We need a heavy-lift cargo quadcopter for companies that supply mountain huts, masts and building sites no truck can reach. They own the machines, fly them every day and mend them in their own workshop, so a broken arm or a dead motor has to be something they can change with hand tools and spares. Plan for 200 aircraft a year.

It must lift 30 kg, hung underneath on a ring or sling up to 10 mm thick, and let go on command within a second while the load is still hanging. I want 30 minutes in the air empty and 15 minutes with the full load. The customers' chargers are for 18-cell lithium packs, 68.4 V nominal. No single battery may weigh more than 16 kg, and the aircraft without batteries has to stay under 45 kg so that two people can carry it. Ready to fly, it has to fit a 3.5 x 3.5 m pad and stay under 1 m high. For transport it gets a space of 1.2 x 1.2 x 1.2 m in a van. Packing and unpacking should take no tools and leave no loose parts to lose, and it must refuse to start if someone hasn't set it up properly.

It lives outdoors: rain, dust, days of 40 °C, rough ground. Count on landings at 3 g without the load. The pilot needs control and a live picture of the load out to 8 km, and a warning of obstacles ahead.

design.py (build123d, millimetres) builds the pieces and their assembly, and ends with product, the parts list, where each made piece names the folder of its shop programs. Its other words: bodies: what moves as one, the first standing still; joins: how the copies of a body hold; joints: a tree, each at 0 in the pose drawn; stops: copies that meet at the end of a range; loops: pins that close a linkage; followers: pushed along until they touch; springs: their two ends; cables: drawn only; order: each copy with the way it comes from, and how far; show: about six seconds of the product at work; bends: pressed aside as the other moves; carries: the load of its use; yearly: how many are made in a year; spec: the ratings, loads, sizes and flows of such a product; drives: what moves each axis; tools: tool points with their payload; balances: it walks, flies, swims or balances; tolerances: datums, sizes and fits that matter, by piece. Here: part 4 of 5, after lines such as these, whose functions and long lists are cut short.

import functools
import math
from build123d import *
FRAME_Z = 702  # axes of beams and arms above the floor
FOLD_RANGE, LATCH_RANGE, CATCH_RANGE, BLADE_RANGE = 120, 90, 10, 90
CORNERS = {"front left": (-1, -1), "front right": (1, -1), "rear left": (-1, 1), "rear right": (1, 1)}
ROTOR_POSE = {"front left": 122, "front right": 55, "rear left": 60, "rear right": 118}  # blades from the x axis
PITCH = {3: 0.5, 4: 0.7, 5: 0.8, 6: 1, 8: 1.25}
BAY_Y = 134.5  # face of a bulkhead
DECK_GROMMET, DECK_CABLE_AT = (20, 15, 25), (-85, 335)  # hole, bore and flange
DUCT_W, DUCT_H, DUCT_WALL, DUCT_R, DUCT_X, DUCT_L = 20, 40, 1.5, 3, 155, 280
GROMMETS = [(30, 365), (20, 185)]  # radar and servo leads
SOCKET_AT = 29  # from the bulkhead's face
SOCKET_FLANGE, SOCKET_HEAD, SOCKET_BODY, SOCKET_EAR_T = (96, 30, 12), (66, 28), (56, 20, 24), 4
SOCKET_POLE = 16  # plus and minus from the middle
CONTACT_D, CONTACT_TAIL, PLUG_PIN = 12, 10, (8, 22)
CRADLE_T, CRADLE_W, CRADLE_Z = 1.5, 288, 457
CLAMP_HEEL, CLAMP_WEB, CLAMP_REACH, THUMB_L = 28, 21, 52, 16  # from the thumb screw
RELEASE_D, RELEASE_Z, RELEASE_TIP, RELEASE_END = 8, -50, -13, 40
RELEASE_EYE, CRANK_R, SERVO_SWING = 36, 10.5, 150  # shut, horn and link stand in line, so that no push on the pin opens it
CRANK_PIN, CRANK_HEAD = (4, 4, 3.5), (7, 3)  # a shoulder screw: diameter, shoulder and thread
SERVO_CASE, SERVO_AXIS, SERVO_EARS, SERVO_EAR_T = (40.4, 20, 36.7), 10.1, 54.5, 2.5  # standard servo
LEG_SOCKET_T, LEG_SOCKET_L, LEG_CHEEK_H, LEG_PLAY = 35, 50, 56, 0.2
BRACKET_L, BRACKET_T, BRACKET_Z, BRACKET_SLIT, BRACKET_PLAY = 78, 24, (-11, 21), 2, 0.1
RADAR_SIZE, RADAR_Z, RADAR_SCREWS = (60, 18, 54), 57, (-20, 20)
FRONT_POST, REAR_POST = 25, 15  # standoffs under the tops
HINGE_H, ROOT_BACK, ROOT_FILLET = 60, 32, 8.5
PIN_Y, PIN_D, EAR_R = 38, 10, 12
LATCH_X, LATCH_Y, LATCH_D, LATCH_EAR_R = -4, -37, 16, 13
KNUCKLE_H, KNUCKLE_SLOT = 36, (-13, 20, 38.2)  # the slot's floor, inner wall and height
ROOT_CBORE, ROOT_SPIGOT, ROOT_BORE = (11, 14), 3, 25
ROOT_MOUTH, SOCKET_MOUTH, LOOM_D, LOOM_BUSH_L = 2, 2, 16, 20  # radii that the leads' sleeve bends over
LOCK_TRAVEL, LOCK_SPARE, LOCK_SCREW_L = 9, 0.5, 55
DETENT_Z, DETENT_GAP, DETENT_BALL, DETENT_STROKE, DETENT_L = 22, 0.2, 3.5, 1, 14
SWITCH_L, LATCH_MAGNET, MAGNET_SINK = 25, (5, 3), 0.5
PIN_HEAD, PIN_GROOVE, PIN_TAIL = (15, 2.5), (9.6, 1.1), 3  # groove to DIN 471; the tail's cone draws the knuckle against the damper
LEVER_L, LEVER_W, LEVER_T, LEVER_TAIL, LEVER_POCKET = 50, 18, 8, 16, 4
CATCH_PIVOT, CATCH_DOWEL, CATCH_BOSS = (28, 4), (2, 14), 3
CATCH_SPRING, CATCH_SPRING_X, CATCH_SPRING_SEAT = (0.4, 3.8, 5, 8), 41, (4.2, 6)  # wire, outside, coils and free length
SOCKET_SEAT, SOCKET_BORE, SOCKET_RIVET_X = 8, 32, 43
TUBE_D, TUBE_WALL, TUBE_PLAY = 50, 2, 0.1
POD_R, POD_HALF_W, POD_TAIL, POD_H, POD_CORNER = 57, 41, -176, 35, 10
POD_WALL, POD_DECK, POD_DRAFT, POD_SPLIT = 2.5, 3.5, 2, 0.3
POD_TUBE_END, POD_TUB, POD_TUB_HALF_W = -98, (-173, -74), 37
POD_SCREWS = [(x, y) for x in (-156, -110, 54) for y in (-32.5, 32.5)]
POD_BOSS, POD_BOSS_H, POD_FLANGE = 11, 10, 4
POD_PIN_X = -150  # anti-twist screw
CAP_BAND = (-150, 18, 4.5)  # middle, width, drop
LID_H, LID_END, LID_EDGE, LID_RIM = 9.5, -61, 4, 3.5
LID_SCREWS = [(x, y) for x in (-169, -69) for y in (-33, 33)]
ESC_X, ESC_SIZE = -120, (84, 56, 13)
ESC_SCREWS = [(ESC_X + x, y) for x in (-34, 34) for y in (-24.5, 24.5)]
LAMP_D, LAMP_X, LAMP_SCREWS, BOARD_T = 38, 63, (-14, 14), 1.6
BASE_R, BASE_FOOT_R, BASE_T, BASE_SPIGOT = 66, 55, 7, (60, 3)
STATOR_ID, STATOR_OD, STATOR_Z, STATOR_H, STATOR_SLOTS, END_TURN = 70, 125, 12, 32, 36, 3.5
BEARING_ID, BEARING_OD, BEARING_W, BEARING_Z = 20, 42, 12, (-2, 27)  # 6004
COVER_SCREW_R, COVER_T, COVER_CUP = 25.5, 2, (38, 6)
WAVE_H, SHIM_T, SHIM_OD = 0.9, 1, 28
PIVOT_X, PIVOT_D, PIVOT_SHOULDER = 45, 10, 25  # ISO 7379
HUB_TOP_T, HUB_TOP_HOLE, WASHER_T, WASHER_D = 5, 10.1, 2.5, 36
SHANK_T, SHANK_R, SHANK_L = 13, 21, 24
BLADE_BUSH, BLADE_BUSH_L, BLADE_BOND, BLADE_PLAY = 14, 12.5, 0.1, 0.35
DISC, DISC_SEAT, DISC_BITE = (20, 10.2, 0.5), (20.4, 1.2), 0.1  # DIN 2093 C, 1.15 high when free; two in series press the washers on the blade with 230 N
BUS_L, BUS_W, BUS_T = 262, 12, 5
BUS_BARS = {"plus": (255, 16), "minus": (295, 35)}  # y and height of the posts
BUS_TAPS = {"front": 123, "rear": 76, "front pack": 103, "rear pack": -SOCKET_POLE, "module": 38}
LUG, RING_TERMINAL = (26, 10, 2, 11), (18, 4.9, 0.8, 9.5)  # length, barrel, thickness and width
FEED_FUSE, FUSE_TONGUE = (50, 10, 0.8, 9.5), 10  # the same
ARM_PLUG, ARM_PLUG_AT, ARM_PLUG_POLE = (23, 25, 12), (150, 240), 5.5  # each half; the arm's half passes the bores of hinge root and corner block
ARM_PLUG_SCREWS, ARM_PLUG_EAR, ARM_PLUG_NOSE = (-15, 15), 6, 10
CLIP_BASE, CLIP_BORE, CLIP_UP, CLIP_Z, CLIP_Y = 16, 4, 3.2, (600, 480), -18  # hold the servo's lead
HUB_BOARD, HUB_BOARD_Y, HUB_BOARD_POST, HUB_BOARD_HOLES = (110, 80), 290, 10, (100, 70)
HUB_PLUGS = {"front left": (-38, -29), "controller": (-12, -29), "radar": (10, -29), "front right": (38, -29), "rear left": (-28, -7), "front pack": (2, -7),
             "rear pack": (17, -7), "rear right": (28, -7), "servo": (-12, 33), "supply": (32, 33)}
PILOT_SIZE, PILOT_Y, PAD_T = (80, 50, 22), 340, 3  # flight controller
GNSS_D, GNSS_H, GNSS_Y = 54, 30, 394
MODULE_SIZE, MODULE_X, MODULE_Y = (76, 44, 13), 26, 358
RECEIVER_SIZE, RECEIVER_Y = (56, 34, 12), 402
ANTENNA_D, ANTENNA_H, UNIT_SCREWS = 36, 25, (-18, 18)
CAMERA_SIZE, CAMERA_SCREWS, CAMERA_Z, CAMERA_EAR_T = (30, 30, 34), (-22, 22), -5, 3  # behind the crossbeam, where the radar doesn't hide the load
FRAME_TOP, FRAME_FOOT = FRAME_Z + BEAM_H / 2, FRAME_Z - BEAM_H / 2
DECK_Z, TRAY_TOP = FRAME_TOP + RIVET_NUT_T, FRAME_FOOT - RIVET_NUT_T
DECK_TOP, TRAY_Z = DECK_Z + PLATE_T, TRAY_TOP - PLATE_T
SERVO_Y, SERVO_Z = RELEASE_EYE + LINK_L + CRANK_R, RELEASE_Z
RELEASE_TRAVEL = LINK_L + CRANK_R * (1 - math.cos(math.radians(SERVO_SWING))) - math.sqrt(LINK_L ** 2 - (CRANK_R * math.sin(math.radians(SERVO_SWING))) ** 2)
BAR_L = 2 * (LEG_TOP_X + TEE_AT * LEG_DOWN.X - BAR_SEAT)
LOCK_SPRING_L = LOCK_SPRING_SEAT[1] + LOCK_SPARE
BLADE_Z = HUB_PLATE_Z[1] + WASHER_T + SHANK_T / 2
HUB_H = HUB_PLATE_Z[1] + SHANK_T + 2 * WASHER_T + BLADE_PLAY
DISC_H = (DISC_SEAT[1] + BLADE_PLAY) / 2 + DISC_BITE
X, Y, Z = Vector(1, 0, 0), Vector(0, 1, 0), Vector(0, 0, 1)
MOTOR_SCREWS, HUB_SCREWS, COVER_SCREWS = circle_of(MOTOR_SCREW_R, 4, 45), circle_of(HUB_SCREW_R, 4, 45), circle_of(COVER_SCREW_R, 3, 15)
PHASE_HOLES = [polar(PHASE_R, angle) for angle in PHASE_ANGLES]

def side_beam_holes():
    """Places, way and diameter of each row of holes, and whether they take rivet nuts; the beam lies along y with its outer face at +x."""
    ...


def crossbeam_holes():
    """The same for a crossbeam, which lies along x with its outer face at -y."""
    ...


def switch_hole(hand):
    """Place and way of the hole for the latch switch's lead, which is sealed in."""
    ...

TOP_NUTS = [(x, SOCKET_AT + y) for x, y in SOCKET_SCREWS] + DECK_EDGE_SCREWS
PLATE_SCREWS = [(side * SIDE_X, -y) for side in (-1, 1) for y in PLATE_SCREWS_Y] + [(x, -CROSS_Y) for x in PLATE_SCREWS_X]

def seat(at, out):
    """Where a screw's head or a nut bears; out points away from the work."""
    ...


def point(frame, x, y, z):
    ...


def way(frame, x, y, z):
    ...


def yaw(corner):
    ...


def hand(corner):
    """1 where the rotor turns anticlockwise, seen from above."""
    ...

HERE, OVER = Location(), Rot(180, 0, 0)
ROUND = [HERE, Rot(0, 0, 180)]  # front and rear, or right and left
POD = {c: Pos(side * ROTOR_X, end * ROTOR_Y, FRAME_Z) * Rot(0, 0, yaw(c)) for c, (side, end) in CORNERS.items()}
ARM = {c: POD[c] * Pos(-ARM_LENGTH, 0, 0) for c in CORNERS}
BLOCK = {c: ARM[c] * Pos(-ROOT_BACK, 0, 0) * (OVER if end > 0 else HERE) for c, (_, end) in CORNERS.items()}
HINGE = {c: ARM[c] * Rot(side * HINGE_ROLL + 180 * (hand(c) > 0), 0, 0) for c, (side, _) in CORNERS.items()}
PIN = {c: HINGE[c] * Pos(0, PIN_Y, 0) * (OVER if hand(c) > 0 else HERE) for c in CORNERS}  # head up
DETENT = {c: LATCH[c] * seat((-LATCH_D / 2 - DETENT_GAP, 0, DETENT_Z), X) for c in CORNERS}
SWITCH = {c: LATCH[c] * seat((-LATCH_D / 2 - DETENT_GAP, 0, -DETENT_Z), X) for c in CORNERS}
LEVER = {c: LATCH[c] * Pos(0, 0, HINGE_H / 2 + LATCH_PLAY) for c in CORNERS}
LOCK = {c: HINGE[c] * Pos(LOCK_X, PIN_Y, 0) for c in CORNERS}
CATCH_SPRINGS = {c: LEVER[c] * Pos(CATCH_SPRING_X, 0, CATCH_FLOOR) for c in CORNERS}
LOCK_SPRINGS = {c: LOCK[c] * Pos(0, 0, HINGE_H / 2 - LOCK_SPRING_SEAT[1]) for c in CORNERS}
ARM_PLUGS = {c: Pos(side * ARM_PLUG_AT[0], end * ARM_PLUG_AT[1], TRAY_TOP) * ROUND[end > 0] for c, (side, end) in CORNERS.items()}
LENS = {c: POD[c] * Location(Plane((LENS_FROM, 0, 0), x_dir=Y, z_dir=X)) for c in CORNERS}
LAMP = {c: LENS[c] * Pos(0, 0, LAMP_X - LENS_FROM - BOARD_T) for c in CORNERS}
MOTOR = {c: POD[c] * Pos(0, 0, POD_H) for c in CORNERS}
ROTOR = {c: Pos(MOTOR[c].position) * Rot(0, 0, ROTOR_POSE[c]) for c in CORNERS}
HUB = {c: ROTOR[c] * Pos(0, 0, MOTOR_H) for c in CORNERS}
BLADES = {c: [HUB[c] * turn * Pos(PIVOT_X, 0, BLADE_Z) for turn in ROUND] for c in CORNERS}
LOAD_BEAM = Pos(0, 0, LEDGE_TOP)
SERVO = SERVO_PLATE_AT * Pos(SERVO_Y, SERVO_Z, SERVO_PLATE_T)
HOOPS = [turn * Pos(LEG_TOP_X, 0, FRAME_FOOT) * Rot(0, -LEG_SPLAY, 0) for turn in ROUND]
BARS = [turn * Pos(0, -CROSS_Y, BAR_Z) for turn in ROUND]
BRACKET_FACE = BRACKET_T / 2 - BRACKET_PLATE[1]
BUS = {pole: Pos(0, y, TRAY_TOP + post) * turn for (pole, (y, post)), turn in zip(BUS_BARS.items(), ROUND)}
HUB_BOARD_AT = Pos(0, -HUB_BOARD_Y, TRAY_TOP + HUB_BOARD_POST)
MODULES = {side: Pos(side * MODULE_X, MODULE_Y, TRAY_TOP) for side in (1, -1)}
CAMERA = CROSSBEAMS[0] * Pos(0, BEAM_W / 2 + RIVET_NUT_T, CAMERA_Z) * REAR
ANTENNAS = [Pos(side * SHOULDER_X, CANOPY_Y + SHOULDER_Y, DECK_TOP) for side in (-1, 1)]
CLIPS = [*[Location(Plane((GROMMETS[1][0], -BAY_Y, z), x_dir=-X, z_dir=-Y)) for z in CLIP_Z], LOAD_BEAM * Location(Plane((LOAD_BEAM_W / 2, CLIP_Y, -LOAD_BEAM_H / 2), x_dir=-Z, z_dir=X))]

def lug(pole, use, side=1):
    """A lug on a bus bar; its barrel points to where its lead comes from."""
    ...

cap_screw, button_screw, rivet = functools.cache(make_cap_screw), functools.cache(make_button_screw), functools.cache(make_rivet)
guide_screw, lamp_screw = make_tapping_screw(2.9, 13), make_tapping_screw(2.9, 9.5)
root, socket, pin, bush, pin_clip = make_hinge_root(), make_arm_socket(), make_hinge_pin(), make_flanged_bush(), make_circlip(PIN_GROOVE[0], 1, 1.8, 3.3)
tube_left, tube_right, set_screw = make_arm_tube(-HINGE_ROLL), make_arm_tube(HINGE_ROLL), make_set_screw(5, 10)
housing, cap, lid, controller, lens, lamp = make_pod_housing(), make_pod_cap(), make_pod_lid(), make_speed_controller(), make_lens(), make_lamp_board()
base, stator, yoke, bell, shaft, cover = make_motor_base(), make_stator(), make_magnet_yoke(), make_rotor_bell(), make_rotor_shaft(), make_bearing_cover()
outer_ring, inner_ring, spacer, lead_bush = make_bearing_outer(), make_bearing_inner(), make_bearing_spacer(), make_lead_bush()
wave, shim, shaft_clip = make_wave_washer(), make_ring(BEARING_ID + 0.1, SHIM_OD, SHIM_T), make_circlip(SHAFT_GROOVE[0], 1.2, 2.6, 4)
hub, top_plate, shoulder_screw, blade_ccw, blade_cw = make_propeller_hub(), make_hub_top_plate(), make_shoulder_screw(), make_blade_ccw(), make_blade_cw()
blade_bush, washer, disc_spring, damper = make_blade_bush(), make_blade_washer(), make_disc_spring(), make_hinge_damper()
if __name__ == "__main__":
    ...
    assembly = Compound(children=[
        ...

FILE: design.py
        *[place * Pos(0, 0, LEVER_T) * button_screw(5, 12) for place in LEVER.values()],  # Lever screw, thread lock
        *[place * Pos(0, 0, HINGE_H / 2) * pin for place in PIN.values()],  # Hinge pin
        *[place * Pos(0, 0, -HINGE_H / 2 - PIN_GROOVE[1]) * pin_clip for place in PIN.values()],  # Pin circlip
        *[place * socket for place in HINGE.values()],  # Arm socket
        *[place * turn * Pos(0, 0, KNUCKLE_H / 2) * bush for place in PIN.values() for turn in (HERE, OVER)],  # Hinge bush
        *[ARM[c] * tube_left for c in ("front left", "rear left")],  # Arm tube left
        *[ARM[c] * tube_right for c in ("front right", "rear right")],  # Arm tube right
        *[place * turn * Pos(SOCKET_RIVET_X, 0, HINGE_H / 2) * rivet(HINGE_H / 2 - TUBE_D / 2 + TUBE_WALL) for place in HINGE.values() for turn in (HERE, OVER)],  # Tube rivet
        *[place * housing for place in POD.values()],  # Pod housing
        *[place * cap for place in POD.values()],  # Pod cap
        *[place * seat((x, y, -POD_SPLIT - POD_FLANGE - 2 * (x > 0)), -Z) * cap_screw(5, 12) for place in POD.values() for x, y in POD_SCREWS],  # Pod clamp screw, thread lock
        *[place * seat((POD_PIN_X, 0, -TUBE_D / 2 - 2.5 - CAP_BAND[2]), -Z) * set_screw for place in POD.values()],  # Anti-twist screw, thread lock
        *[place * lid for place in MOTOR.values()],  # Pod lid
        *[place * Pos(x, y, LID_RIM) * button_screw(3, 8) for place in MOTOR.values() for x, y in LID_SCREWS],  # Lid screw, thread lock
        *[place * Pos(ESC_X, 0, LID_H - POD_WALL) * controller for place in MOTOR.values()],  # Speed controller
        *[place * Pos(x, y, LID_H) * button_screw(3, 8) for place in MOTOR.values() for x, y in ESC_SCREWS],  # Controller screw, thread lock
        *[place * lens for place in LENS.values()],  # Lens
        *[place * lamp for place in LAMP.values()],  # Lamp board
        *[place * seat((x, 0, 0), -Z) * lamp_screw for place in LAMP.values() for x in LAMP_SCREWS],  # Lamp screw
        *[place * base for place in MOTOR.values()],  # Motor base
        *[place * seat((x, y, -POD_DECK), -Z) * cap_screw(5, 10) for place in MOTOR.values() for x, y in MOTOR_SCREWS],  # Motor screw, thread lock
        *[place * Pos(x, y, BASE_T) * lead_bush for place in MOTOR.values() for x, y in PHASE_HOLES],  # Lead bush
        *[place * stator for place in MOTOR.values()],  # Stator
        *[place * Pos(0, 0, z) * outer_ring for place in MOTOR.values() for z in BEARING_Z],  # Bearing outer ring
        *[place * Pos(0, 0, BEARING_Z[0] + BEARING_W) * spacer for place in MOTOR.values()],  # Bearing spacer
        *[place * Pos(0, 0, -BASE_SPIGOT[1]) * cover for place in MOTOR.values()],  # Bearing cover
        *[place * seat((x, y, -BASE_SPIGOT[1] - COVER_T), -Z) * button_screw(3, 8) for place in MOTOR.values() for x, y in COVER_SCREWS],  # Cover screw, thread lock
        *[place * Pos(0, 0, z) * inner_ring for place in ROTOR.values() for z in BEARING_Z],  # Bearing inner ring
        *[place * shaft for place in ROTOR.values()],  # Rotor shaft
        *[place * Pos(0, 0, BEARING_Z[1] + BEARING_W) * wave for place in ROTOR.values()],  # Wave washer
        *[place * Pos(0, 0, BEARING_Z[0] - SHIM_T) * shim for place in ROTOR.values()],  # Shaft shim
        *[place * Pos(0, 0, BEARING_Z[0] - SHIM_T - 1.2) * shaft_clip for place in ROTOR.values()],  # Shaft circlip
        *[place * bell for place in ROTOR.values()],  # Rotor bell
        *[place * yoke for place in ROTOR.values()],  # Magnet yoke
        *[place * hub for place in HUB.values()],  # Propeller hub
        *[place * Pos(0, 0, HUB_H) * top_plate for place in HUB.values()],  # Hub top plate
        *[place * Pos(x, y, HUB_H + HUB_TOP_T) * button_screw(5, 45) for place in HUB.values() for x, y in HUB_SCREWS],  # Hub screw, thread lock
        *[place * Pos(0, 0, HUB_H + HUB_TOP_T - PIVOT_SHOULDER - BLADE_Z) * shoulder_screw for pair in BLADES.values() for place in pair],  # Blade bolt, thread lock
        *[place * turn * Pos(0, 0, SHANK_T / 2) * washer for pair in BLADES.values() for place in pair for turn in (OVER, HERE)],  # Blade washer
        *[place * Pos(0, 0, SHANK_T / 2 + WASHER_T + DISC_H - DISC_BITE) * turn * Pos(0, 0, -DISC_H) * disc_spring for pair in BLADES.values() for place in pair for turn in (HERE, OVER)],  # Blade spring
        *[place * Pos(0, 0, -BLADE_BUSH_L / 2) * blade_bush for pair in BLADES.values() for place in pair],  # Blade bush
        *[place * blade_ccw for c in CORNERS if hand(c) > 0 for place in BLADES[c]],  # Propeller blade CCW
        *[place * blade_cw for c in CORNERS if hand(c) < 0 for place in BLADES[c]],  # Propeller blade CW
    ])


# ---------------------------------------------------------------- Pieces


def made(folder, material, finish):
    return {"folder": folder, "material": material, "finish": finish}


ZINC = "black zinc steel"


def standard(name, finish=ZINC):
    return {"bought": name, "finish": finish}


def unit(name, material, finish, grams, *threads, **more):
    return {"bought": name, "material": material, "finish": finish, "grams": grams, **({"threads": list(threads)} if threads else {}), **more}


def thread(size, start, end, male=False):
    return {"male": male, "d": size, "pitch": PITCH[size], "from": list(start), "to": list(end)}


def blind_rivet(length, grams):
    return unit(f"blind rivet ISO 15977 4 x {length}, aluminium, black", "aluminium AlMg3.5", BLACK, grams, set=True)


def standoff(size, across, length, grams):
    return unit(f"hexagon standoff M{size} x {length}, female-female, {across} across flats, brass", "brass", "brass", grams, thread(size, (0, 0, 0), (0, 0, length)))


def insulator(length, grams):
    return unit(f"standoff insulator M5 x {length}, polyester, 600 V", "polyester", "#8a1c14 plastic", grams, thread(5, (0, 0, 0), (0, 0, 7)), thread(5, (0, 0, length), (0, 0, length - 7)))


AL, AL_HARD, AL_SHEET, AL_CAST = "aluminium 6061-T6", "aluminium 7075-T6", "aluminium 5052-H32", "aluminium A380"
BLACK, GRAPHITE, POWDER = "#1c1d21 anodised", "#2c2f36 anodised", "#1c1d21 paint"
CARBON, ORANGE, STEEL = "#33373f plastic", "#ee7422 plastic", "stainless steel"
MOTOR_KIT = "frameless outrunner motor 125 x 32, 36 slots 42 poles, N42SH, 45 rpm/V, 68 V, 18 N m, sensorless"
SERVO_UNIT = "brushless waterproof servo, standard case, 7.4 V, 2.3 N m rated, 7 N m and 5 A at stall, with position sensor and horn"
PACK_SOCKET = "anti-spark battery socket 100 V 250 A, finger-proof, with CAN and presence contacts"
ARM_CONNECTOR = "keyed two-pole power connector 100 V, 6 mm contacts, 80 A lasting, 150 A peak, plug and flanged socket"
PLUNGER = "ball plunger M6 x 14, slot, stainless, with locking patch, 7 to 14 N"

UNIT_FEET = [thread(4, (x, 0, 0), (x, 0, 8)) for x in UNIT_SCREWS]
PIECES = {
    "Side beam": made("side_beam", AL, BLACK),
    "Crossbeam": made("crossbeam", AL, BLACK),
    "Corner block left": made("corner_block_left", AL, BLACK),
    "Corner block right": made("corner_block_right", AL, BLACK),
    "Bulkhead": made("bulkhead", AL_SHEET, "aluminium"),
    "Wiring duct": made("wiring_duct", "PVC", "black plastic"),
    "Cradle wall": made("cradle_wall", AL_SHEET, BLACK),
    "Cradle side": made("cradle_side", AL_SHEET, BLACK),
    "Ledge splice": made("ledge_splice", AL_SHEET, BLACK),
    "Pack cushion": made("pack_cushion", "rubber EPDM", "black rubber"),
    "Battery guide": made("battery_guide", "acetal (POM)", "black plastic"),
    "Pack ramp": made("pack_ramp", "PA12", "black plastic"),
    "Pack post": made("pack_post", AL, BLACK),
    "Pack clamp": made("pack_clamp", AL_SHEET, BLACK),
    "Clamp pad": made("clamp_pad", "rubber EPDM", "black rubber"),
    "Socket spacer": made("socket_spacer", "stainless steel 303", STEEL),
    "Load beam": made("load_beam", AL, BLACK),
    "Release pin": made("release_pin", "stainless steel 303", STEEL),
    "Release link": made("release_link", "phosphor bronze", "bronze"),
    "Servo plate": made("servo_plate", AL_SHEET, BLACK),
    "Leg hoop": made("leg_hoop", AL, GRAPHITE),
    "Foot sleeve": made("foot_sleeve", "rubber EPDM", "black rubber"),
    "Tee shell left": made("tee_shell_left", "PA6-GF30", CARBON),
    "Tee shell right": made("tee_shell_right", "PA6-GF30", CARBON),
    "Crossbar": made("crossbar", AL, GRAPHITE),
    "Leg socket": made("leg_socket", AL, GRAPHITE),
    "Radar bracket": made("radar_bracket", AL, GRAPHITE),
    "Front tray": made("front_tray", AL_SHEET, BLACK),
    "Rear tray": made("rear_tray", AL_SHEET, BLACK),
    "Front deck": made("front_deck", AL_SHEET, BLACK),
    "Rear deck": made("rear_deck", AL_SHEET, BLACK),
    "Deck gasket": made("deck_gasket", "foam", "black rubber"),
    "Tray gasket": made("tray_gasket", "foam", "black rubber"),
    "Corner seal": made("corner_seal", "foam", "black rubber"),
    "Hub board": made("hub_board", "FR4", "green plastic"),
    "Bus bar": made("bus_bar", "copper", "#d9661f paint"),
    "Canopy gasket": made("canopy_gasket", "foam", "black rubber"),
    "Front canopy": made("front_canopy", "ASA", ORANGE),
    "Rear canopy": made("rear_canopy", "ASA", ORANGE),
    "Hinge root": made("hinge_root", AL_HARD, GRAPHITE),
    "Hinge damper": made("hinge_damper", "rubber EPDM", "black rubber"),
    "Latch shaft": made("latch_shaft", "stainless steel 420", STEEL),
    "Latch lever": made("latch_lever", AL, BLACK),
    "Safety catch": made("safety_catch", "stainless steel 304", "black stainless steel"),
    "Catch spring": made("catch_spring", "stainless steel 304", STEEL),
    "Fold lock key": made("fold_lock_key", "stainless steel 303", STEEL),
    "Fold lock spring": made("fold_lock_spring", "stainless steel 304", STEEL),
    "Loom bush": made("loom_bush", "rubber EPDM", "black rubber"),
    "Hinge pin": made("hinge_pin", "stainless steel 420", STEEL),
    "Arm socket": made("arm_socket", AL_HARD, "#3a3e48 anodised"),
    "Pod housing": made("pod_housing", AL_CAST, POWDER),
    "Pod cap": made("pod_cap", AL_CAST, POWDER),
    "Pod lid": made("pod_lid", AL_CAST, POWDER),
    "Lens": made("lens", "PC", "#e6e4ec plastic"),
    "Lamp board": made("lamp_board", "FR4", "white plastic"),
    "Motor base": made("motor_base", AL, BLACK),
    "Bearing spacer": made("bearing_spacer", AL, "aluminium"),
    "Bearing cover": made("bearing_cover", AL, BLACK),
    "Rotor shaft": made("rotor_shaft", "alloy steel 42CrMo4", "zinc steel"),
    "Rotor bell": made("rotor_bell", AL_HARD, BLACK),
    "Propeller hub": made("propeller_hub", AL_HARD, BLACK),
    "Hub top plate": made("hub_top_plate", AL_HARD, BLACK),
    "Blade washer": made("blade_washer", "acetal (POM)", "black plastic"),
    "Blade bush": made("blade_bush", "phosphor bronze", "bronze"),
    **{f"Propeller blade {turn}": unit(f"folding propeller blade 56 inch {turn}, carbon-epoxy laminate, 2,700 rpm, 13 mm root faced to 0.1, balanced in pairs", "carbon fibre",
                                       "#565c6c plastic", 265) for turn in ("CCW", "CW")},
    **{name: unit("carbon fibre tube 50 x 46, roll-wrapped, cut and drilled", "carbon fibre", "#3c414b plastic", 280) for name in ("Arm tube left", "Arm tube right")},
    "Stator": unit(MOTOR_KIT, "electrical steel and copper", "copper", 1450),
    "Magnet yoke": unit(MOTOR_KIT, "steel and NdFeB", POWDER, 500),
    "Speed controller": unit("ESC module 18S 80 V, FOC, isolated PWM and CAN inputs, 100 A lasting, 200 A peak, potted", "aluminium and FR4", "dark green plastic", 200,
                             *[thread(3, (x - ESC_X, y, 0), (x - ESC_X, y, -6)) for x, y in ESC_SCREWS]),
    "Battery": unit("smart lithium battery 18S 68.4 V 30 Ah 35C for parallel use, with protection, fuse, thermistor and power switch", "cased pouch cells", "#34363c plastic", 13800),
    "Battery socket": unit(PACK_SOCKET, "PA6-GF30", "black plastic", 62),
    "Socket contact": unit(PACK_SOCKET, "brass", "brass", 30),
    "Flight controller": unit("flight controller 12 V 5 W, two supply inputs, three IMUs, barometer, two CAN, Ethernet, IP65", "aluminium", "dark grey paint", 95),
    "Positioning unit": unit("GNSS receiver and compass 5 V 1 W, CAN", "ABS", "black plastic", 55, *UNIT_FEET),
    "Power module": unit("power module 80 V to 12 V 8 A, potted, with fuse and voltage sensor", "aluminium", "dark grey paint", 80, *UNIT_FEET),
    "Radio receiver": unit("radio receiver and video link 2.4 GHz 12 V 4 W, 10 km", "aluminium", "dark grey paint", 45),
    "Antenna": unit("puck antenna 2.4 GHz", "ABS", "black plastic", 15),
    "Camera": unit("downward camera 12 V 2 W, IP65", "aluminium", BLACK, 50),
    "Obstacle radar": unit("obstacle radar 77 GHz 12 V 2.5 W, CAN, IP67", "PBT", "#3a3d48 plastic", 70, *[thread(4, (x, 0, 0), (x, -7, 0)) for x in RADAR_SCREWS]),
    "Servo case": unit(SERVO_UNIT, "aluminium and steel", BLACK, 85),
    "Servo horn": unit(SERVO_UNIT, "aluminium", "aluminium", 1.5, thread(3, (-CRANK_R, 0, 0), (-CRANK_R, 0, 2.7))),
    "Damping pad": unit("self-adhesive damping foam pad 72 x 42 x 3", "foam", "grey rubber", 3),
    "Cable lug": unit("tinned copper crimp lug M5, 8 to 16 mm2", "copper", "tin", 6),
    "Ring terminal": unit("crimp ring terminal M5, 1.5-2.5 mm2", "copper", "tin", 0.85),
    "Feed fuse": unit("sealed fuse holder with M5 ring terminal and ceramic fuse 4 A 250 V DC", "PA6 and copper", "black plastic", 8),
    "Arm lead socket": unit(ARM_CONNECTOR, "PA6 and brass", "#d8b020 plastic", 10, *[thread(3, (x, ARM_PLUG[1] / 2, 0), (x, ARM_PLUG[1] / 2, ARM_PLUG_EAR)) for x in ARM_PLUG_SCREWS]),
    "Arm lead plug": unit(ARM_CONNECTOR, "PA6 and brass", "#d8b020 plastic", 10),
    "Latch switch": unit("threaded reed sensor M6 x 25, sealed, normally open, 30 V 0.1 A", "stainless steel 303", STEEL, 3.5, thread(6, (0, 0, -SWITCH_L), (0, 0, 0), True)),
    "Latch magnet": standard("MAGNET 5x3", "nickel"),
    "Cable clip": unit("self-adhesive cable clip for 4 mm, nylon, 16 x 16", "PA6", "black plastic", 0.5),
    "Short insulator": insulator(BUS_BARS["plus"][1], 8),
    "Long insulator": insulator(BUS_BARS["minus"][1], 15),
    "Board standoff": standoff(3, 5.5, HUB_BOARD_POST, 1.76),
    "Front canopy post": standoff(4, 7, FRONT_POST, 7),
    "Rear canopy post": standoff(4, 7, REAR_POST, 4.2),
    **{name: unit("rubber grommet for a 20 mm hole, 20 x 15, 1.5 mm panel", "rubber EPDM", "black rubber", 1.9, flexible=True) for name in ("Deck grommet", "Camera grommet")},
    "Tray grommet": unit("rubber grommet for a 12 mm hole, 12 x 8, 1.5 mm panel", "rubber EPDM", "black rubber", 0.9, flexible=True),
    "Lead bush": unit("insulating cable bush 7 x 8.8 x 11, flange 10.5, nylon", "PA6", "white plastic", 0.35),
    "Battery thumb screw": unit("knurled thumb screw M6 x 16, with collar and nylon locking patch, head 24 x 15", "mild steel", ZINC, 29, thread(6, (0, 0, 0), (0, 0, -THUMB_L), True)),
    "Crank screw, thread lock": unit("shoulder screw 4 x 4, M3, stainless", "stainless steel 303", STEEL, 1.4, thread(3, (0, 0, 0), (0, 0, -CRANK_PIN[2]), True)),
    "Blade bolt, thread lock": unit("shoulder screw 10 x 25, M8, ISO 7379, 12.9, black zinc flake", "alloy steel", ZINC, 29.7, thread(8, (0, 0, -2.8), (0, 0, -13), True)),
    "Blade spring": unit("disc spring DIN 2093 C, 20 x 10.2 x 0.5, stainless", "stainless spring steel", STEEL, 0.9, flexible=True),
    "Release bush": unit("wrapped composite bush 8 x 10 x 10", "steel and PTFE", "tin", 2.1),
    "Hinge bush": unit("flanged composite bush 10 x 12 x 12, flange 18", "steel and PTFE", "bronze", 4.2),
    "Pin circlip": unit("shaft circlip DIN 471 10 x 1, groove 9.6 x 1.1, stainless", "stainless spring steel", STEEL, 0.43, flexible=True),
    "Shaft circlip": unit("shaft circlip DIN 471 20 x 1.2, groove 19 x 1.3", "spring steel", "blackened steel", 1.3, flexible=True),
    "Wave washer": unit("wave spring washer 20 x 28 x 0.3, for 20 mm shaft, 40 N", "spring steel", "blackened steel", 0.7, flexible=True),
    "Shaft shim": unit("shim washer DIN 988 20 x 28 x 1", "spring steel", "steel", 2.4),
    "Detent body": unit(PLUNGER, "stainless steel 303", STEEL, 2.4, thread(6, (0, 0, -DETENT_L), (0, 0, 0), True)),
    "Detent ball": unit(PLUNGER, "hardened stainless steel", STEEL, 0.18),
    **{name: blind_rivet(8, 0.7) for name in ("Bulkhead rivet", "Splice rivet", "Cradle side rivet")},
    **{name: blind_rivet(10, 0.8) for name in ("Leg rivet", "Crossbar rivet")},
    "Tube rivet": unit("blind rivet ISO 15983 4 x 12, stainless A2, black", "stainless steel 304", "black stainless steel", 2, set=True),  # aluminium would corrode in the carbon
    **{name: unit("blind rivet nut M4, flat head, sheet 0.5-3, steel", "zinc steel", "zinc steel", 1.4, thread(4, (0, 0, -4.2), (0, 0, -8.7)), set=True)
       for name in ("Side beam rivet nut", "Crossbeam rivet nut")},
    **{name: standard("BEARING 6004", "steel") for name in ("Bearing outer ring", "Bearing inner ring")},
    **{name: standard("CLINCH M4", "zinc steel") for name in ("Top clinch nut", "Tray clinch nut")},
    "Cradle stud": standard("STUD M4x10", "zinc steel"),
    "Cradle nut": standard("ISO10511 M4"),
    "Sealing washer": standard("NYLON M4", "black plastic"),
    **{name: standard("ISO7089 M4", "zinc steel") for name in ("Tray edge washer", "Deck edge washer")},
    **{name: standard("ISO7040 M5") for name in ("Leg nut", "Crossbeam nut")},
    **{name: standard("ISO7380 M3x6") for name in ("Servo screw, thread lock", "Standoff screw, thread lock", "Hub board screw, thread lock", "Lead socket screw, nylon patch")},
    **{name: standard("ISO7380 M3x8") for name in ("Lid screw, thread lock", "Controller screw, thread lock", "Cover screw, thread lock")},
    **{name: standard("ISO7380 M4x8") for name in ("Servo plate screw, thread lock", "Splice screw, thread lock", "Tray edge screw, thread lock", "Post screw, thread lock",
                                                   "Module screw, thread lock", "Unit screw, nylon patch", "Canopy screw, nylon patch")},
    **{name: standard("ISO7380 M4x12") for name in ("Tray screw, thread lock", "Deck screw, thread lock", "Deck edge screw, thread lock", "Battery socket screw, thread lock",
                                                    "Camera screw, thread lock")},
    **{name: standard("ISO7380 M5x8") for name in ("Insulator screw, thread lock", "Lug screw, thread lock")},
    **{name: standard("ISO7380 M5x12") for name in ("Load beam screw, thread lock", "Lever screw, thread lock")},
    **{name: standard("ISO7380 M5x45") for name in ("Leg bolt", "Crossbeam bolt", "Hub screw, thread lock")},
    "Radar screw, thread lock": standard("ISO7380 M4x10"),
    "Terminal screw, thread lock": standard("ISO7380 M5x6"),
    "Bus bar screw, thread lock": standard("ISO7380 M5x10"),
    "Side beam screw, thread lock": standard("ISO7380 M5x16"),
    "Bracket clamp screw, thread lock": standard("ISO4762 M3x20"),
    "Pack post screw, thread lock": standard("ISO4762 M4x16"),
    "Fold lock screw, thread lock": standard("ISO4762 M4x55"),
    "Motor screw, thread lock": standard("ISO4762 M5x10"),
    "Pod clamp screw, thread lock": standard("ISO4762 M5x12"),
    "Root screw, thread lock": standard("ISO4762 M6x30"),
    "Anti-twist screw, thread lock": standard("ISO4026 M5x10"),
    "Arm stop screw, thread lock": standard("ISO4026 M8x12"),
    "Guide screw": standard("TAPPING 2.9x13"),
    "Lamp screw": standard("TAPPING 2.9x9.5", "zinc steel"),
    "Release dowel": standard("ISO2338 3x8", "steel"),
    "Catch dowel": standard("ISO2338 2x14", STEEL),
    "Lever stop": unit("hardened dowel pin 4 m6 x 16, stainless, ISO 8734", "hardened stainless steel", STEEL, 1.6),
}

# ---------------------------------------------------------------- Bodies, joins and joints


def numbers(vector):
    return [round(value, 4) for value in vector]


def every(name, count):
    return [f"{name}-{k + 1}" for k in range(count)]


def share(name, index, each=1):
    """The copies of a piece that belong to one of several like groups."""
    return every(name, (index + 1) * each)[index * each:]


def own(corner, name, each=1):
    return share(name, list(CORNERS).index(corner), each)


def one(corner, name):
    return own(corner, name)[0]


def sided(corner, name):
    """The left or right piece of that corner."""
    return f"{name} {corner.split()[1]}-{1 + corner.startswith('rear')}"


def blades(corner):
    """Each of a rotor's two blades, and its bush."""
    return list(zip(share(f"Propeller blade {'CCW' if hand(corner) > 0 else 'CW'}", corner.startswith("rear"), 2), own(corner, "Blade bush", 2)))


def hinge(name, on, moves, frame, axis=(0, 0, 1), **more):
    return {"name": name, "type": "hinge", "on": on, "moves": moves, "at": numbers(frame.position), "axis": numbers(way(frame, *axis)), **more}


def slide(*where, **more):
    return {**hinge(*where, **more), "type": "slide"}


def coil(copy, on, pushes, frame, length):
    return {"copy": copy, "from": [on, numbers(frame.position)], "to": [pushes, numbers(point(frame, 0, 0, length))]}


def stowed(corner):
    """The hub stands across the arm, and both blades lie along it."""
    turn = (yaw(corner) + 90 - ROTOR_POSE[corner]) * hand(corner) % 360
    return {f"{corner} rotor": turn, f"{corner} blade 1": BLADE_RANGE, f"{corner} blade 2": -BLADE_RANGE}


ARM_COPIES = {"Arm socket": 1, "Hinge bush": 2, "Tube rivet": 2, "Pod housing": 1, "Pod cap": 1, "Pod clamp screw, thread lock": 6, "Anti-twist screw, thread lock": 1,
              "Pod lid": 1, "Lid screw, thread lock": 4, "Speed controller": 1, "Controller screw, thread lock": 4, "Lens": 1, "Lamp board": 1, "Lamp screw": 2,
              "Motor base": 1, "Motor screw, thread lock": 4, "Stator": 1, "Lead bush": 3, "Bearing outer ring": 2, "Bearing spacer": 1, "Bearing cover": 1, "Cover screw, thread lock": 3}
ROTOR_COPIES = {"Rotor shaft": 1, "Bearing inner ring": 2, "Wave washer": 1, "Shaft shim": 1, "Shaft circlip": 1, "Rotor bell": 1, "Magnet yoke": 1, "Propeller hub": 1,
                "Hub top plate": 1, "Hub screw, thread lock": 4, "Blade bolt, thread lock": 2, "Blade washer": 4, "Blade spring": 4}
RIVET_NUTS = {beam: [-into for places, into, _, nuts in rows if nuts for _ in places] for beam, rows in (("Side beam", side_beam_holes()), ("Crossbeam", crossbeam_holes()))}
RELEASE_AT, HORN_AT = LOAD_BEAM * Pos(0, RELEASE_EYE, RELEASE_Z), LOAD_BEAM * Pos(0, SERVO_Y, SERVO_Z)
bodies = {"frame": ["Crossbeam-1"], "release horn": ["Servo horn-1", "Crank screw, thread lock-1"], "release link": ["Release link-1"], "release pin": ["Release pin-1", "Release dowel-1"]}
joints = [hinge("release", "frame", "release horn", HORN_AT, (1, 0, 0), range=[0, SERVO_SWING]),
          hinge("release link", "release horn", "release link", HORN_AT * Pos(0, -CRANK_R, 0), (1, 0, 0)),
          slide("release pin", "frame", "release pin", RELEASE_AT, (0, 1, 0), range=[0, RELEASE_TRAVEL])]
drives = [{"joint": "release", "by": ["Servo case-1", "Servo horn-1"], "rated": 2.3, "peak": 7, "speed": 400}]
stops, followers, bends, springs = [], [], [], []
joins = [["Release dowel-1", "Release pin-1", "press"], ["Radar bracket-1", "Crossbar-1", "clamp"], ["Damping pad-1", "Front deck-1", "glue"], ["Flight controller-1", "Damping pad-1", "glue"],
         *[[name, "Rear deck-1", "glue"] for name in ("Radio receiver-1", *every("Antenna", 2))], ["Canopy gasket-1", "Front deck-1", "glue"], ["Canopy gasket-2", "Rear deck-1", "glue"],
         *[[bush, "Load beam-1", "press"] for bush in every("Release bush", 3)], *[[clip, "Cradle wall-1", "glue"] for clip in every("Cable clip", 2)], ["Cable clip-3", "Load beam-1", "glue"]]
for k, end in enumerate(("Front", "Rear")):
    joins += [[nut, f"Bulkhead-{k + 1}", "press"] for nut in share("Top clinch nut", k, len(TOP_NUTS)) + share("Tray clinch nut", k, 2)]
    joins += [[stud, f"Cradle wall-{k + 1}", "press"] for stud in share("Cradle stud", k, 4)]
    joins += [[nut, f"{beam}-{k + 1}", "crimp"] for beam, ways in RIVET_NUTS.items() for nut in share(f"{beam} rivet nut", k, len(ways))]
    joins += [[cushion, under, "glue"] for cushion, under in zip(share("Pack cushion", k, 3), (*2 * [f"Cradle wall-{k + 1}"], "Load beam-1"))]
    joins += [[duct, f"Bulkhead-{k + 1}", "glue"] for duct in every("Wiring duct", 2)]  # the same sealant shuts the bulkhead's corners
    joins += [[f"Deck gasket-{k + 1}", f"Bulkhead-{k + 1}", "glue"], [f"Tray gasket-{k + 1}", f"{end} tray-1", "glue"], [f"Clamp pad-{k + 1}", f"Pack clamp-{k + 1}", "glue"]]
    joins += [[part, f"Leg hoop-{k + 1}", "glue"] for name in ("Foot sleeve", "Tee shell left", "Tee shell right") for part in share(name, k, 2)]
for c in CORNERS:
    unlatched = {f"{c} catch": CATCH_RANGE, f"{c} latch": LATCH_RANGE, **stowed(c)}
    bodies[f"{c} latch"] = [one(c, name) for name in ("Latch shaft", "Latch magnet", "Latch lever", "Catch dowel", "Catch spring", "Lever screw, thread lock")]
    bodies[f"{c} catch"] = own(c, "Safety catch")
    bodies[f"{c} fold lock"] = [one(c, "Fold lock key"), one(c, "Fold lock screw, thread lock")]
    bodies[f"{c} detent"] = own(c, "Detent ball")
    bodies[f"{c} arm"] = [sided(c, "Arm tube"), *[copy for name, each in ARM_COPIES.items() for copy in own(c, name, each)]]
    bodies[f"{c} rotor"] = [copy for name, each in ROTOR_COPIES.items() for copy in own(c, name, each)]
    # The catch locks the shut lever, and the detent holds it open.
    joints += [hinge(f"{c} latch", "frame", f"{c} latch", HINGE[c] * Pos(LATCH_X, LATCH_Y), range=[0, LATCH_RANGE], after={f"{c} catch": CATCH_RANGE},
                     holds_by=[one(c, "Safety catch"), one(c, "Hinge root")]),
               hinge(f"{c} catch", f"{c} latch", f"{c} catch", LEVER[c] * Pos(CATCH_PIVOT[0], 0, CATCH_PIVOT[1]), (0, 1, 0), range=[0, CATCH_RANGE]),
               slide(f"{c} detent", "frame", f"{c} detent", DETENT[c], (0, 0, -1), range=[0, DETENT_STROKE]),
               # The latch locks the open arm, the key the folded one, and the damper brakes it between.
               hinge(f"{c} fold", "frame", f"{c} arm", HINGE[c] * Pos(0, PIN_Y), range=[0, FOLD_RANGE], after=unlatched, holds_by=[one(c, "Hinge damper"), one(c, "Arm socket")]),
               slide(f"{c} fold lock", "frame", f"{c} fold lock", LOCK[c], range=[-LOCK_SPARE, LOCK_TRAVEL], after={**unlatched, f"{c} fold": FOLD_RANGE}),
               hinge(f"{c} rotor", f"{c} arm", f"{c} rotor", MOTOR[c], (0, 0, hand(c)))]
    # Loaded hover takes 231 N and 12.9 N m at 1,800 rpm; at 2,700 rpm the blades give 520 N for 29 N m.
    drives.append({"joint": f"{c} rotor", "by": [one(c, "Stator"), one(c, "Magnet yoke")], "rated": 18, "peak": 30, "speed": 2700 * 6, "brake": False})
    followers += [{"joint": f"{c} detent", "between": [one(c, "Detent ball"), one(c, "Latch shaft")], "toward": -1},
                  {"joint": f"{c} fold lock", "between": [one(c, "Fold lock key"), one(c, "Arm socket")], "toward": 1}]
    springs += [coil(one(c, "Catch spring"), f"{c} latch", f"{c} catch", CATCH_SPRINGS[c], CATCH_SPRING_SEAT[1]),
                coil(one(c, "Fold lock spring"), "frame", f"{c} fold lock", LOCK_SPRINGS[c], LOCK_SPRING_L)]
    stops += [{"joint": f"{c} latch", "at": at, "between": [one(c, "Latch lever"), one(c, "Lever stop")]} for at in (0, LATCH_RANGE)]
    stops += [{"joint": f"{c} {joint}", "at": at, "between": [one(c, moving), fixed]} for joint, at, moving, fixed in (
        ("catch", 0, "Safety catch", one(c, "Hinge root")), ("catch", CATCH_RANGE, "Safety catch", one(c, "Latch lever")),
        ("fold", 0, "Arm socket", own(c, "Arm stop screw, thread lock", 2)[0]), ("fold", FOLD_RANGE, "Arm socket", one(c, "Hinge root")),
        ("fold lock", -LOCK_SPARE, "Fold lock screw, thread lock", one(c, "Hinge root")), ("fold lock", LOCK_TRAVEL, "Fold lock key", one(c, "Hinge root")))]
    for k, (blade, bush) in enumerate(blades(c)):
        name = f"{c} blade {k + 1}"
        bodies[name] = [blade, bush]
        joints.append(hinge(name, f"{c} rotor", name, BLADES[c][k], range=[-BLADE_RANGE, BLADE_RANGE], holds_by=[own(c, "Blade washer", 4)[2 * k + 1], blade]))
        stops += [{"joint": name, "at": at, "between": [blade, one(c, "Propeller hub")]} for at in (-BLADE_RANGE, BLADE_RANGE)]
        joins.append([bush, blade, "glue"])
    bends.append([one(c, "Hinge damper"), one(c, "Arm socket")])
    joins += [[sided(c, "Corner block"), other, "glue"] for other in (f"Side beam-{1 + c.endswith('left')}", f"Crossbeam-{1 + c.startswith('rear')}", one(c, "Corner seal"))]
    joins += [[one(c, "Loom bush"), one(c, "Hinge root"), "glue"], [one(c, "Latch magnet"), one(c, "Latch shaft"), "glue"], [one(c, "Catch dowel"), one(c, "Latch lever"), "press"]]
    joins += [[one(c, "Lever stop"), one(c, "Hinge root"), "press"], [one(c, "Hinge damper"), one(c, "Hinge root"), "glue"],
              [sided(c, "Arm tube"), one(c, "Arm socket"), "glue"], [one(c, "Pod cap"), sided(c, "Arm tube"), "clamp"],
              [one(c, "Stator"), one(c, "Motor base"), "glue"], [one(c, "Magnet yoke"), one(c, "Rotor bell"), "glue"], [one(c, "Rotor bell"), one(c, "Rotor shaft"), "press"],
              *[[bush, one(c, "Arm socket"), "press"] for bush in own(c, "Hinge bush", 2)], *[[bush, one(c, "Motor base"), "glue"] for bush in own(c, "Lead bush", 3)],
              # The outer rings are pressed in with retaining compound for 175 C, which keeps them from creeping in the warm hub.
              *[[ring, one(c, "Motor base"), "press"] for ring in own(c, "Bearing outer ring", 2)],
              *[[ring, one(c, "Rotor shaft"), "glue"] for ring in own(c, "Bearing inner ring", 2)]]

# ---------------------------------------------------------------- Cables

# Rails
#   68.4 V (78 V full), 165 A in loaded hover, 500 A peak: both packs in parallel, each through its own switch, fuse and anti-spark socket, to the bus bars.
#     A pack switches on only when both are seated, and their voltages agree within 1 V.
#   12 V for flight: the left power module, behind its own 4 A fuse on the bus bar, straight to the flight controller, with its voltage reading.
#   12 V, 8 A for the rest: the right power module, fused likewise, to the hub board. There each lamp, the radar, the servo's converter and
#     the flight controller's second input has its own fuse. That input carries receiver, camera and positioning unit too: fuse and plug of 2 A.
#   7.4 V, 5 A: converter on the hub board, for the release servo.
# Drives and sensors
#   Each rotor: its own ESC in the pod (100 A, 200 A peak), 8 AWG plus and minus from the bus bars through a keyed 80 A plug, three 8 AWG phase leads, no brake and no encoder.
#   Each ESC: its own throttle pulse, the drives' CAN (telemetry and stand-by throttle) and the lamp's 12 V, from its plug on the hub board; the lamp's lead leaves the ESC.
#   Each latch switch: the same plug, and its own input of the flight controller, which arms only with all four shut.
#   Release servo: 7.4 V and pulse from the hub board. Radar and packs: a second CAN, from their plugs on the hub board.
#   Flight controller: positioning unit, camera and receiver plug into it and are fed by it. The receiver's lead carries control and, on Ethernet, the camera's video.
#   Antennas: coax to the receiver. Stop: the transmitter's motor stop disarms all ESCs; the packs' switches cut the supply.
UP, DOWN, AHEAD, ASTERN = (0, 0, 1), (0, 0, -1), (0, -1, 0), (0, 1, 0)
POWER_D, PACK_LEAD_D, PHASE_D, SIGNAL_D, THIN_D = 6.5, 7.5, 6.5, 4, 2.5
POLES = {"plus": "red rubber", "minus": "black rubber"}
LANES = {"plus": (-3.3, -1.7), "minus": (3.3, -1.7), "signal": (0, 3)}  # across the arm, and up
LOOM_END = 110
WAVE_START, WAVE_STEP, WAVE_RISE, WAVE_CRESTS = 155, 54, 17, 8  # slack in the tube: 95 mm, of which the folded hinge takes 75
LUG_Z = {pole: BUS[pole].position.Z + BUS_T + LUG[1] / 2 for pole in POLES}
DUCT_INNER, DUCT_OUTER, DUCT_LOW, DUCT_MIDDLE = DUCT_X - 4, DUCT_X + 4, FRAME_Z - 14, FRAME_Z + 4.5
PLUG_TOP = HUB_BOARD_AT.position.Z + BOARD_T + 6
ESC_FOOT = POD_H + LID_H - POD_WALL - ESC_SIZE[2]
SOCKET_BACK, SOCKET_Z = BAY_Y + SOCKET_AT + SOCKET_BODY[1] / 2, FRAME_TOP - 18
TAIL_Y, TAIL_Z = BAY_Y + SOCKET_AT + CONTACT_D / 2, DECK_Z - SOCKET_BODY[2] - CONTACT_TAIL / 2


def via(at, heading, frame=HERE, body="frame"):
    return [body, numbers(point(frame, *at)), numbers(way(frame, *heading).normalized())]


def cable(diameter, finish, *through):
    return {"d": diameter, "finish": finish, "through": list(through)}


def lug_end(pole, use, side=1, heading=1):
    length, barrel = (LUG if use != "module" else FEED_FUSE if pole == "plus" else RING_TERMINAL)[:2]
    return via((0, length, barrel / 2), (0, heading, 0), lug(pole, use, side))


def plug(name):
    return via((*HUB_PLUGS[name], PLUG_TOP - HUB_BOARD_AT.position.Z), UP, HUB_BOARD_AT)


def arm_plug(corner, pole, end):
    """The back of the socket (end 1), or of the arm's plug."""
    return via((ARM_PLUG_POLE * (1 if pole == "plus" else -1), end * ARM_PLUG[1], ARM_PLUG[2] / 2), AHEAD, ARM_PLUGS[corner])


def through_duct(x, z, end):
    """From the other bay into the front (end -1) or the rear one."""
    return [via((x, end * y, z), (0, end, 0)) for y in (-DUCT_L / 2, DUCT_L / 2)]


def to_rear_bay(name, x, z, rise=18):
    """A lead from the hub board, out to the side and through a duct."""
    side, y = math.copysign(1, x), HUB_PLUGS[name][1] - HUB_BOARD_Y
    return [plug(name), via((HUB_PLUGS[name][0] + side * rise, y, PLUG_TOP + rise), (side, 0, 0)), *through_duct(x, z, 1)]


def to_corner(corner, lift=0):
    """From an arm's plug on the hub board toward its corner block."""
    side, end = CORNERS[corner]
    if end < 0:
        return [plug(corner), via((side * 64, -324, PLUG_TOP + 18 + lift), (side, -0.3, 0))]
    z = DUCT_MIDDLE + lift
    return [*to_rear_bay(corner, side * DUCT_X, z, 18 + lift), via((side * 146, 285, z), ASTERN), via((side * 126, 335, z), ASTERN)]


def down_the_arm(corner, lane):
    """Through corner block, hinge and tube, and up into the speed controller."""
    across, up = LANES[lane]
    across, arm, end = across * hand(corner), f"{corner} arm", POD_TUBE_END - 12
    waves = [via((WAVE_START + k * WAVE_STEP, 1.7 * across, WAVE_RISE * (-1) ** (k + 1)), X, ARM[corner], arm) for k in range(WAVE_CRESTS)]
    return [*[via((x, across, up), X, ARM[corner]) for x in (-100, -ROOT_BACK)], *[via((x, across, up), X, ARM[corner], arm) for x in (SOCKET_RIVET_X, LOOM_END)], *waves,
            via((end, across, up), X, POD[corner], arm), via((end + 21 - 5 * (up > 0), across, ESC_FOOT), UP, POD[corner], arm)]


cables = []
for c, (side, end) in CORNERS.items():
    arm = f"{c} arm"
    for (pole, colour), turn in zip(POLES.items(), (182, 172)):
        if end < 0:
            start = [lug_end(pole, "front", side), *through_duct(side * DUCT_OUTER, LUG_Z[pole], -1)]
        else:
            start = [lug_end(pole, "rear", side), via((side * BUS_TAPS["rear"], 220, LUG_Z[pole]), AHEAD), via((side * 114, turn, 682), (side, 0, -0.3))]
        cables += [cable(POWER_D, colour, *start, arm_plug(c, pole, 1)), cable(POWER_D, colour, arm_plug(c, pole, -1), via((-130, 0, -8), X, ARM[c]), *down_the_arm(c, pole))]
    cables.append(cable(SIGNAL_D, "grey rubber", *to_corner(c), *down_the_arm(c, "signal")))
    # A spiral-reinforced sleeve is sealed round the three leads in the root, and slides in the tube: they can't chafe, or bow out between the hinge's faces.
    cables.append(cable(LOOM_D, "black rubber", via((-ROOT_BACK - ROOT_SPIGOT, 0, 0), X, ARM[c]), *[via((x, 0, 0), X, ARM[c], arm) for x in (SOCKET_RIVET_X, LOOM_END)]))
    hole, into = switch_hole(side)
    cables.append(cable(THIN_D, "black rubber", *to_corner(c, 3.5), via((-80, 0, 8), X, ARM[c]), *[via(hole + into * deep, -into, BLOCK[c]) for deep in (18, 2)],
                        via((0, 0, -SWITCH_L), Z, SWITCH[c])))
    for x, y in PHASE_HOLES:  # the loop lets each end be wired from below, before the cap goes on
        stations = [((-82, y, ESC_FOOT), DOWN), ((-82, y, 5), DOWN), ((-62, y, -15), X), ((-42, y, 5), UP), ((x, y, ESC_FOOT), UP), ((x, y, POD_H + STATOR_Z - END_TURN), UP)]
        cables.append(cable(PHASE_D, "orange rubber", *[via(at, heading, POD[c], arm) for at, heading in stations]))
    stations = [((-93, 12, ESC_FOOT), DOWN), ((-93, 12, 10), DOWN), ((-78, 18, -2), X), ((-36, 18, -2), X), ((30, 0, 0), X), ((LAMP_X - BOARD_T - 4, 0, 0), X)]
    cables.append(cable(THIN_D, "white rubber", *[via(at, heading, POD[c], arm) for at, heading in stations]))
for (pole, colour), side, turn in zip(POLES.items(), (1, -1), (-218, -222)):  # plus and minus stay side by side, or their field would turn the compass
    cables += [cable(PACK_LEAD_D, colour, via((-side * SOCKET_POLE, TAIL_Y, TAIL_Z), ASTERN), lug_end(pole, "rear pack", heading=-1)),
               cable(PACK_LEAD_D, colour, via((side * SOCKET_POLE, -TAIL_Y, TAIL_Z), AHEAD), via((76, turn, DUCT_MIDDLE - 4 * side), X),
                     *through_duct(DUCT_INNER, LUG_Z[pole], 1), lug_end(pole, "front pack", heading=-1))]
for side, place in MODULES.items():
    cables += [cable(THIN_D + 1, colour, lug_end(pole, "module", side), via((side * across, -33, MODULE_SIZE[2]), DOWN, place)) for (pole, colour), across in zip(POLES.items(), (14, 4))]
FRONT_RISER, REAR_RISER = (Vector(DECK_CABLE_AT[0], end * DECK_CABLE_AT[1], FRAME_TOP - 2) for end in (-1, 1))  # the holes in the decks
PILOT_END, PILOT_Z, FLOOR_Z = -PILOT_SIZE[0] / 2, DECK_TOP + PAD_T + 9, TRAY_TOP + 6
RADAR_LEAD, SERVO_LEAD = [Vector(x, -y, TRAY_TOP) for x, y in GROMMETS]


def from_module(side):
    """A power module's output, under the bus bars and through a duct into the front bay."""
    return [via((side * (MODULE_X + MODULE_SIZE[1] / 2), MODULE_Y, FLOOR_Z), (side, 0, 0)), via((side * 92, 310, FLOOR_Z), AHEAD), via((side * 92, 245, FLOOR_Z), AHEAD),
            via((side * 128, 195, DUCT_LOW + 1), (side, -1, 0)), *through_duct(side * DUCT_OUTER, DUCT_LOW, -1)]

cables += [
    cable(SIGNAL_D, "grey rubber", *from_module(1), via((110, -215, DUCT_LOW), (-1, -1, 0)), via((HUB_PLUGS["supply"][0] + 16, HUB_PLUGS["supply"][1] - HUB_BOARD_Y, PLUG_TOP + 16), -X),
          [*plug("supply")[:2], list(DOWN)]),
    cable(SIGNAL_D, "grey rubber", *from_module(-1), via((-110, -215, DUCT_LOW), (-1, -1, 0)), via((-85, -305, 698), AHEAD), via(FRONT_RISER + (0, 4, 0), UP),
          via((PILOT_END, 16 - PILOT_Y, PILOT_Z), X)),
    cable(SIGNAL_D, "grey rubber", via((-RECEIVER_SIZE[0] / 2, RECEIVER_Y - 4, DECK_TOP + 6), -X), via((-64, RECEIVER_Y - 4, DECK_TOP + 6), -X), via((REAR_RISER.X, 350, DECK_TOP + 10), AHEAD),
          via(REAR_RISER, DOWN), via((-104, 335, 716), -X), via((-DUCT_INNER, 290, 722), AHEAD), *through_duct(-DUCT_INNER, LUG_Z["minus"], -1), via((-112, -305, 722), AHEAD),
          via((-102, -332, 718), (1, -0.6, 0)), via(FRONT_RISER + (-4, -1, 2), UP), via((PILOT_END, -2 - PILOT_Y, PILOT_Z + 5), X)),
    cable(SIGNAL_D, "grey rubber", *to_rear_bay("rear pack", DUCT_INNER, DUCT_LOW, 26), via((100, 168, 694), (-1, 0.3, 0.2)), via((30, 205, SOCKET_Z + 8), -X), via((0, SOCKET_BACK, SOCKET_Z), AHEAD)),
    cable(SIGNAL_D, "grey rubber", plug("front pack"), via((2, -274, SOCKET_Z), ASTERN), via((0, -SOCKET_BACK, SOCKET_Z), ASTERN)),
    cable(SIGNAL_D + 1, "grey rubber", plug("controller"), via((-28, -334, 706), (-1, -0.4, 0)), via((-64, -337, 710), -X), via(FRONT_RISER + (3, -1, 0), UP), via((PILOT_END, 6 - PILOT_Y, PILOT_Z), X)),
    cable(SIGNAL_D, "black rubber", plug("radar"), via((20, -342, 712), (0.4, -1, 0)), via(RADAR_LEAD + Z * 4, DOWN), via(RADAR_LEAD - Z * 12, DOWN),
          via((20, BRACKET_FACE - RADAR_SIZE[1] / 2, RADAR_Z + RADAR_SIZE[2] / 2), DOWN, BARS[0])),
    cable(THIN_D + 1, "black rubber", plug("servo"), via((2, -240, 700), (1, 1, 0)), via((18, -202, 692), (0.2, 1, -0.2)), via(SERVO_LEAD + Z * 4, DOWN), via(SERVO_LEAD - Z * 12, DOWN),
          *[via((0, 0, CLIP_UP), Y, place) for place in CLIPS[:2]], via((20, -BAY_Y - CLIP_UP, CRADLE_Z + 4), DOWN), via((20, 16 - BAY_Y, CRADLE_Z - 12), ASTERN),
          via((0, 0, CLIP_UP), Y, CLIPS[2]), via((-SERVO_AXIS, 0, 22), X, SERVO)),
    cable(THIN_D, "black rubber", via((GNSS_D / 2, -GNSS_Y, DECK_TOP + 8), X), via((58, -374, DECK_TOP + 10), ASTERN), via((-PILOT_END, -PILOT_Y - 14, PILOT_Z), -X)),
    cable(THIN_D, "black rubber", via((CAMERA_SIZE[0] / 2, -22, 10), X, CAMERA), via((-72, -356, 712), (-1, 1, 0.2)), via(FRONT_RISER + (0, -5, 0), UP), via((PILOT_END, -PILOT_Y - 14, PILOT_Z), X)),
    *[cable(2, "black rubber", via((side * RECEIVER_SIZE[0] / 2, RECEIVER_Y + 9, DECK_TOP + 5), (side, 0, 0)), via((-side * ANTENNA_D / 2, 0, 5), (side, 0, 0), place)) for side, place in zip((-1, 1), ANTENNAS)]]

# ---------------------------------------------------------------- Order of assembly


def put(names, source=None, travel=20, frame=HERE, **more):
    step = {"put": [names] if isinstance(names, str) else list(names), **more}
    return step if source is None else {**step, "from": numbers(way(frame, *source)), "travel": travel}


def group(name, *steps):
    return {"group": name, "steps": list(steps)}


def beam_group(beam, k):
    """A beam with its rivet nuts, set face by face."""
    ways = [tuple(out) for out in RIVET_NUTS[beam]]
    nuts = list(zip(share(f"{beam} rivet nut", k, len(ways)), ways))
    return group(f"{beam.lower()} {k + 1}", put(f"{beam}-{k + 1}"), *[put([nut for nut, out in nuts if out == face], face, 12, ROUND[k]) for face in dict.fromkeys(ways)])


def frame_steps():
    steps = []
    for k, (turn, end) in enumerate(zip(ROUND, ("front", "rear"))):
        steps += [beam_group("Side beam", k), beam_group("Crossbeam", k),
                  group(f"{end} end", put(f"@crossbeam {k + 1}"), put(f"Corner block left-{k + 1}", -X, 50), put(f"Corner block right-{k + 1}", X, 50)),
                  group(f"{end} sheet", put(f"Cradle wall-{k + 1}"), put(share("Cradle stud", k, 4), Y, 15, turn), put(f"Ledge splice-{k + 1}", UP), put(share("Splice rivet", k, 4), UP, 15)),
                  group(f"{end} wall", put(f"Bulkhead-{k + 1}"), put(share("Top clinch nut", k, len(TOP_NUTS)), DOWN, 5), put(share("Tray clinch nut", k, 2), UP, 5),
                        put(f"@{end} sheet", Y, 30, turn), put(share("Cradle nut", k, 4), -Y, 12, turn)),
                  group(f"{end} panel", put(f"Cradle side-{k + 1}"), put(f"Battery guide-{k + 1}", -X, 20, turn), put(share("Guide screw", k, 2), X, 15, turn))]
    steps += [group("release", put("Load beam-1"), put("Release bush-1", -Y, 15), put("Release bush-2", Y, 30), put("Release bush-3", Y, 15), put("Servo plate-1", X), put(every("Servo plate screw, thread lock", 2), X, 10),
                    put(["Servo case-1", "Servo horn-1"], DOWN, 45), put(every("Servo screw, thread lock", 4), X, 10), put("Release pin-1", -Y, 70), put("Release link-1", DOWN, 15),
                    put(["Release dowel-1", "Crank screw, thread lock-1"], -X, 12)),
              group("cradle", put("@front wall"), put(every("Wiring duct", 2), Y), put("@release", Y), put("@rear wall", Y),
                    *[step for k, (turn, end) in enumerate(zip(ROUND, ("front", "rear"))) for step in (
                        put(share("Load beam screw, thread lock", k, 2), -Y, 15, turn), put(f"@{end} panel", DOWN, 280), put(share("Cradle side rivet", k, 4), -X, 15, turn))],
                    put(every("Splice screw, thread lock", 2), UP, 15), put(every("Pack cushion", 6), UP), put(every("Cable clip", 2), -Y), put("Cable clip-3", X)),
              put("@front end"), put("@side beam 1", Y, 50), put("@side beam 2", Y, 50), put("@rear end", Y, 50)]
    steps += [put(share("Side beam screw, thread lock", k, 8), X, 20, turn) for k, turn in enumerate(ROUND)]
    return [*steps, put("@cradle", DOWN, 80), *[put(share("Bulkhead rivet", k, 4), -X, 15, turn) for k, turn in enumerate(ROUND)], put(every("Corner seal", 4), DOWN),
            put(every("Pack post", 2), UP), put(every("Pack post screw, thread lock", 4), UP, 45), put("Camera-1", Y), put(every("Camera screw, thread lock", 2), Y, 35)]


def tray_fittings(k):
    return [put(f"Tray gasket-{k + 1}", UP, 10), put(share("Tray edge washer", k, 2), UP, 10), put(share("Arm lead socket", k, 2), UP), put(share("Lead socket screw, nylon patch", k, 4), DOWN, 10)]


def tray_steps():
    return [group("hub tray", put("Front tray-1"), *tray_fittings(0), put([*every("Tray grommet", 2), "Camera grommet-1"], UP, 10), put(every("Board standoff", 4), UP),
                  put(every("Standoff screw, thread lock", 4), DOWN, 10), put("Hub board-1", UP), put(every("Hub board screw, thread lock", 4), UP, 10)),
            group("power tray", put("Rear tray-1"), *tray_fittings(1), put(every("Short insulator", 2) + every("Long insulator", 2) + every("Power module", 2), UP),
                  put(every("Insulator screw, thread lock", 4) + every("Module screw, thread lock", 4), DOWN, 10), put(every("Bus bar", 2), UP), put(every("Bus bar screw, thread lock", 4), UP, 15)),
            put("@hub tray", DOWN, 60), put("@power tray", DOWN, 60), put(every("Tray screw, thread lock", 2 * len(PLATE_SCREWS)) + every("Tray edge screw, thread lock", 4), DOWN, 15)]


def rivet_steps(name, skid):
    """From both sides of a skid's tees."""
    return [put(share(name, skid, 4)[k::2], out, 15, ROUND[skid]) for k, out in enumerate((Y, -Y))]


def gear_steps():
    steps = []
    for k, (turn, place) in enumerate(zip(ROUND, HOOPS)):
        steps.append(group(f"skid {k + 1}", put(f"Leg hoop-{k + 1}"), put(share("Foot sleeve", k, 2), along=f"Leg hoop-{k + 1}"),
                           put(share("Tee shell left", k, 2), Y, 25, turn), put(share("Tee shell right", k, 2), -Y, 25, turn), *rivet_steps("Leg rivet", k),
                           put(share("Leg socket", k, 2), UP, LEG_SOCKET_L, place),
                           put(share("Leg bolt", k, 2), -Y, 50, turn), put(share("Leg nut", k, 2), Y, 12, turn)))
    steps += [group("radar bar", put("Crossbar-1"), put("Radar bracket-1", X, BAR_L / 2 + BRACKET_L), put(every("Bracket clamp screw, thread lock", 2), -Y, 25),
                    put("Obstacle radar-1", -Y), put(every("Radar screw, thread lock", 2), Y, 15)),
              group("landing gear", put("@skid 1"), put("@radar bar", -X, 45), put("Crossbar-2", -X, 45), put("@skid 2", -X, 45), *rivet_steps("Crossbar rivet", 0), *rivet_steps("Crossbar rivet", 1)),
              put("@landing gear", DOWN, 300)]
    return [*steps, *[step for k, turn in enumerate(ROUND) for step in (put(share("Crossbeam bolt", k, 8), -Y, 50, turn), put(share("Crossbeam nut", k, 8), Y, 12, turn))]]
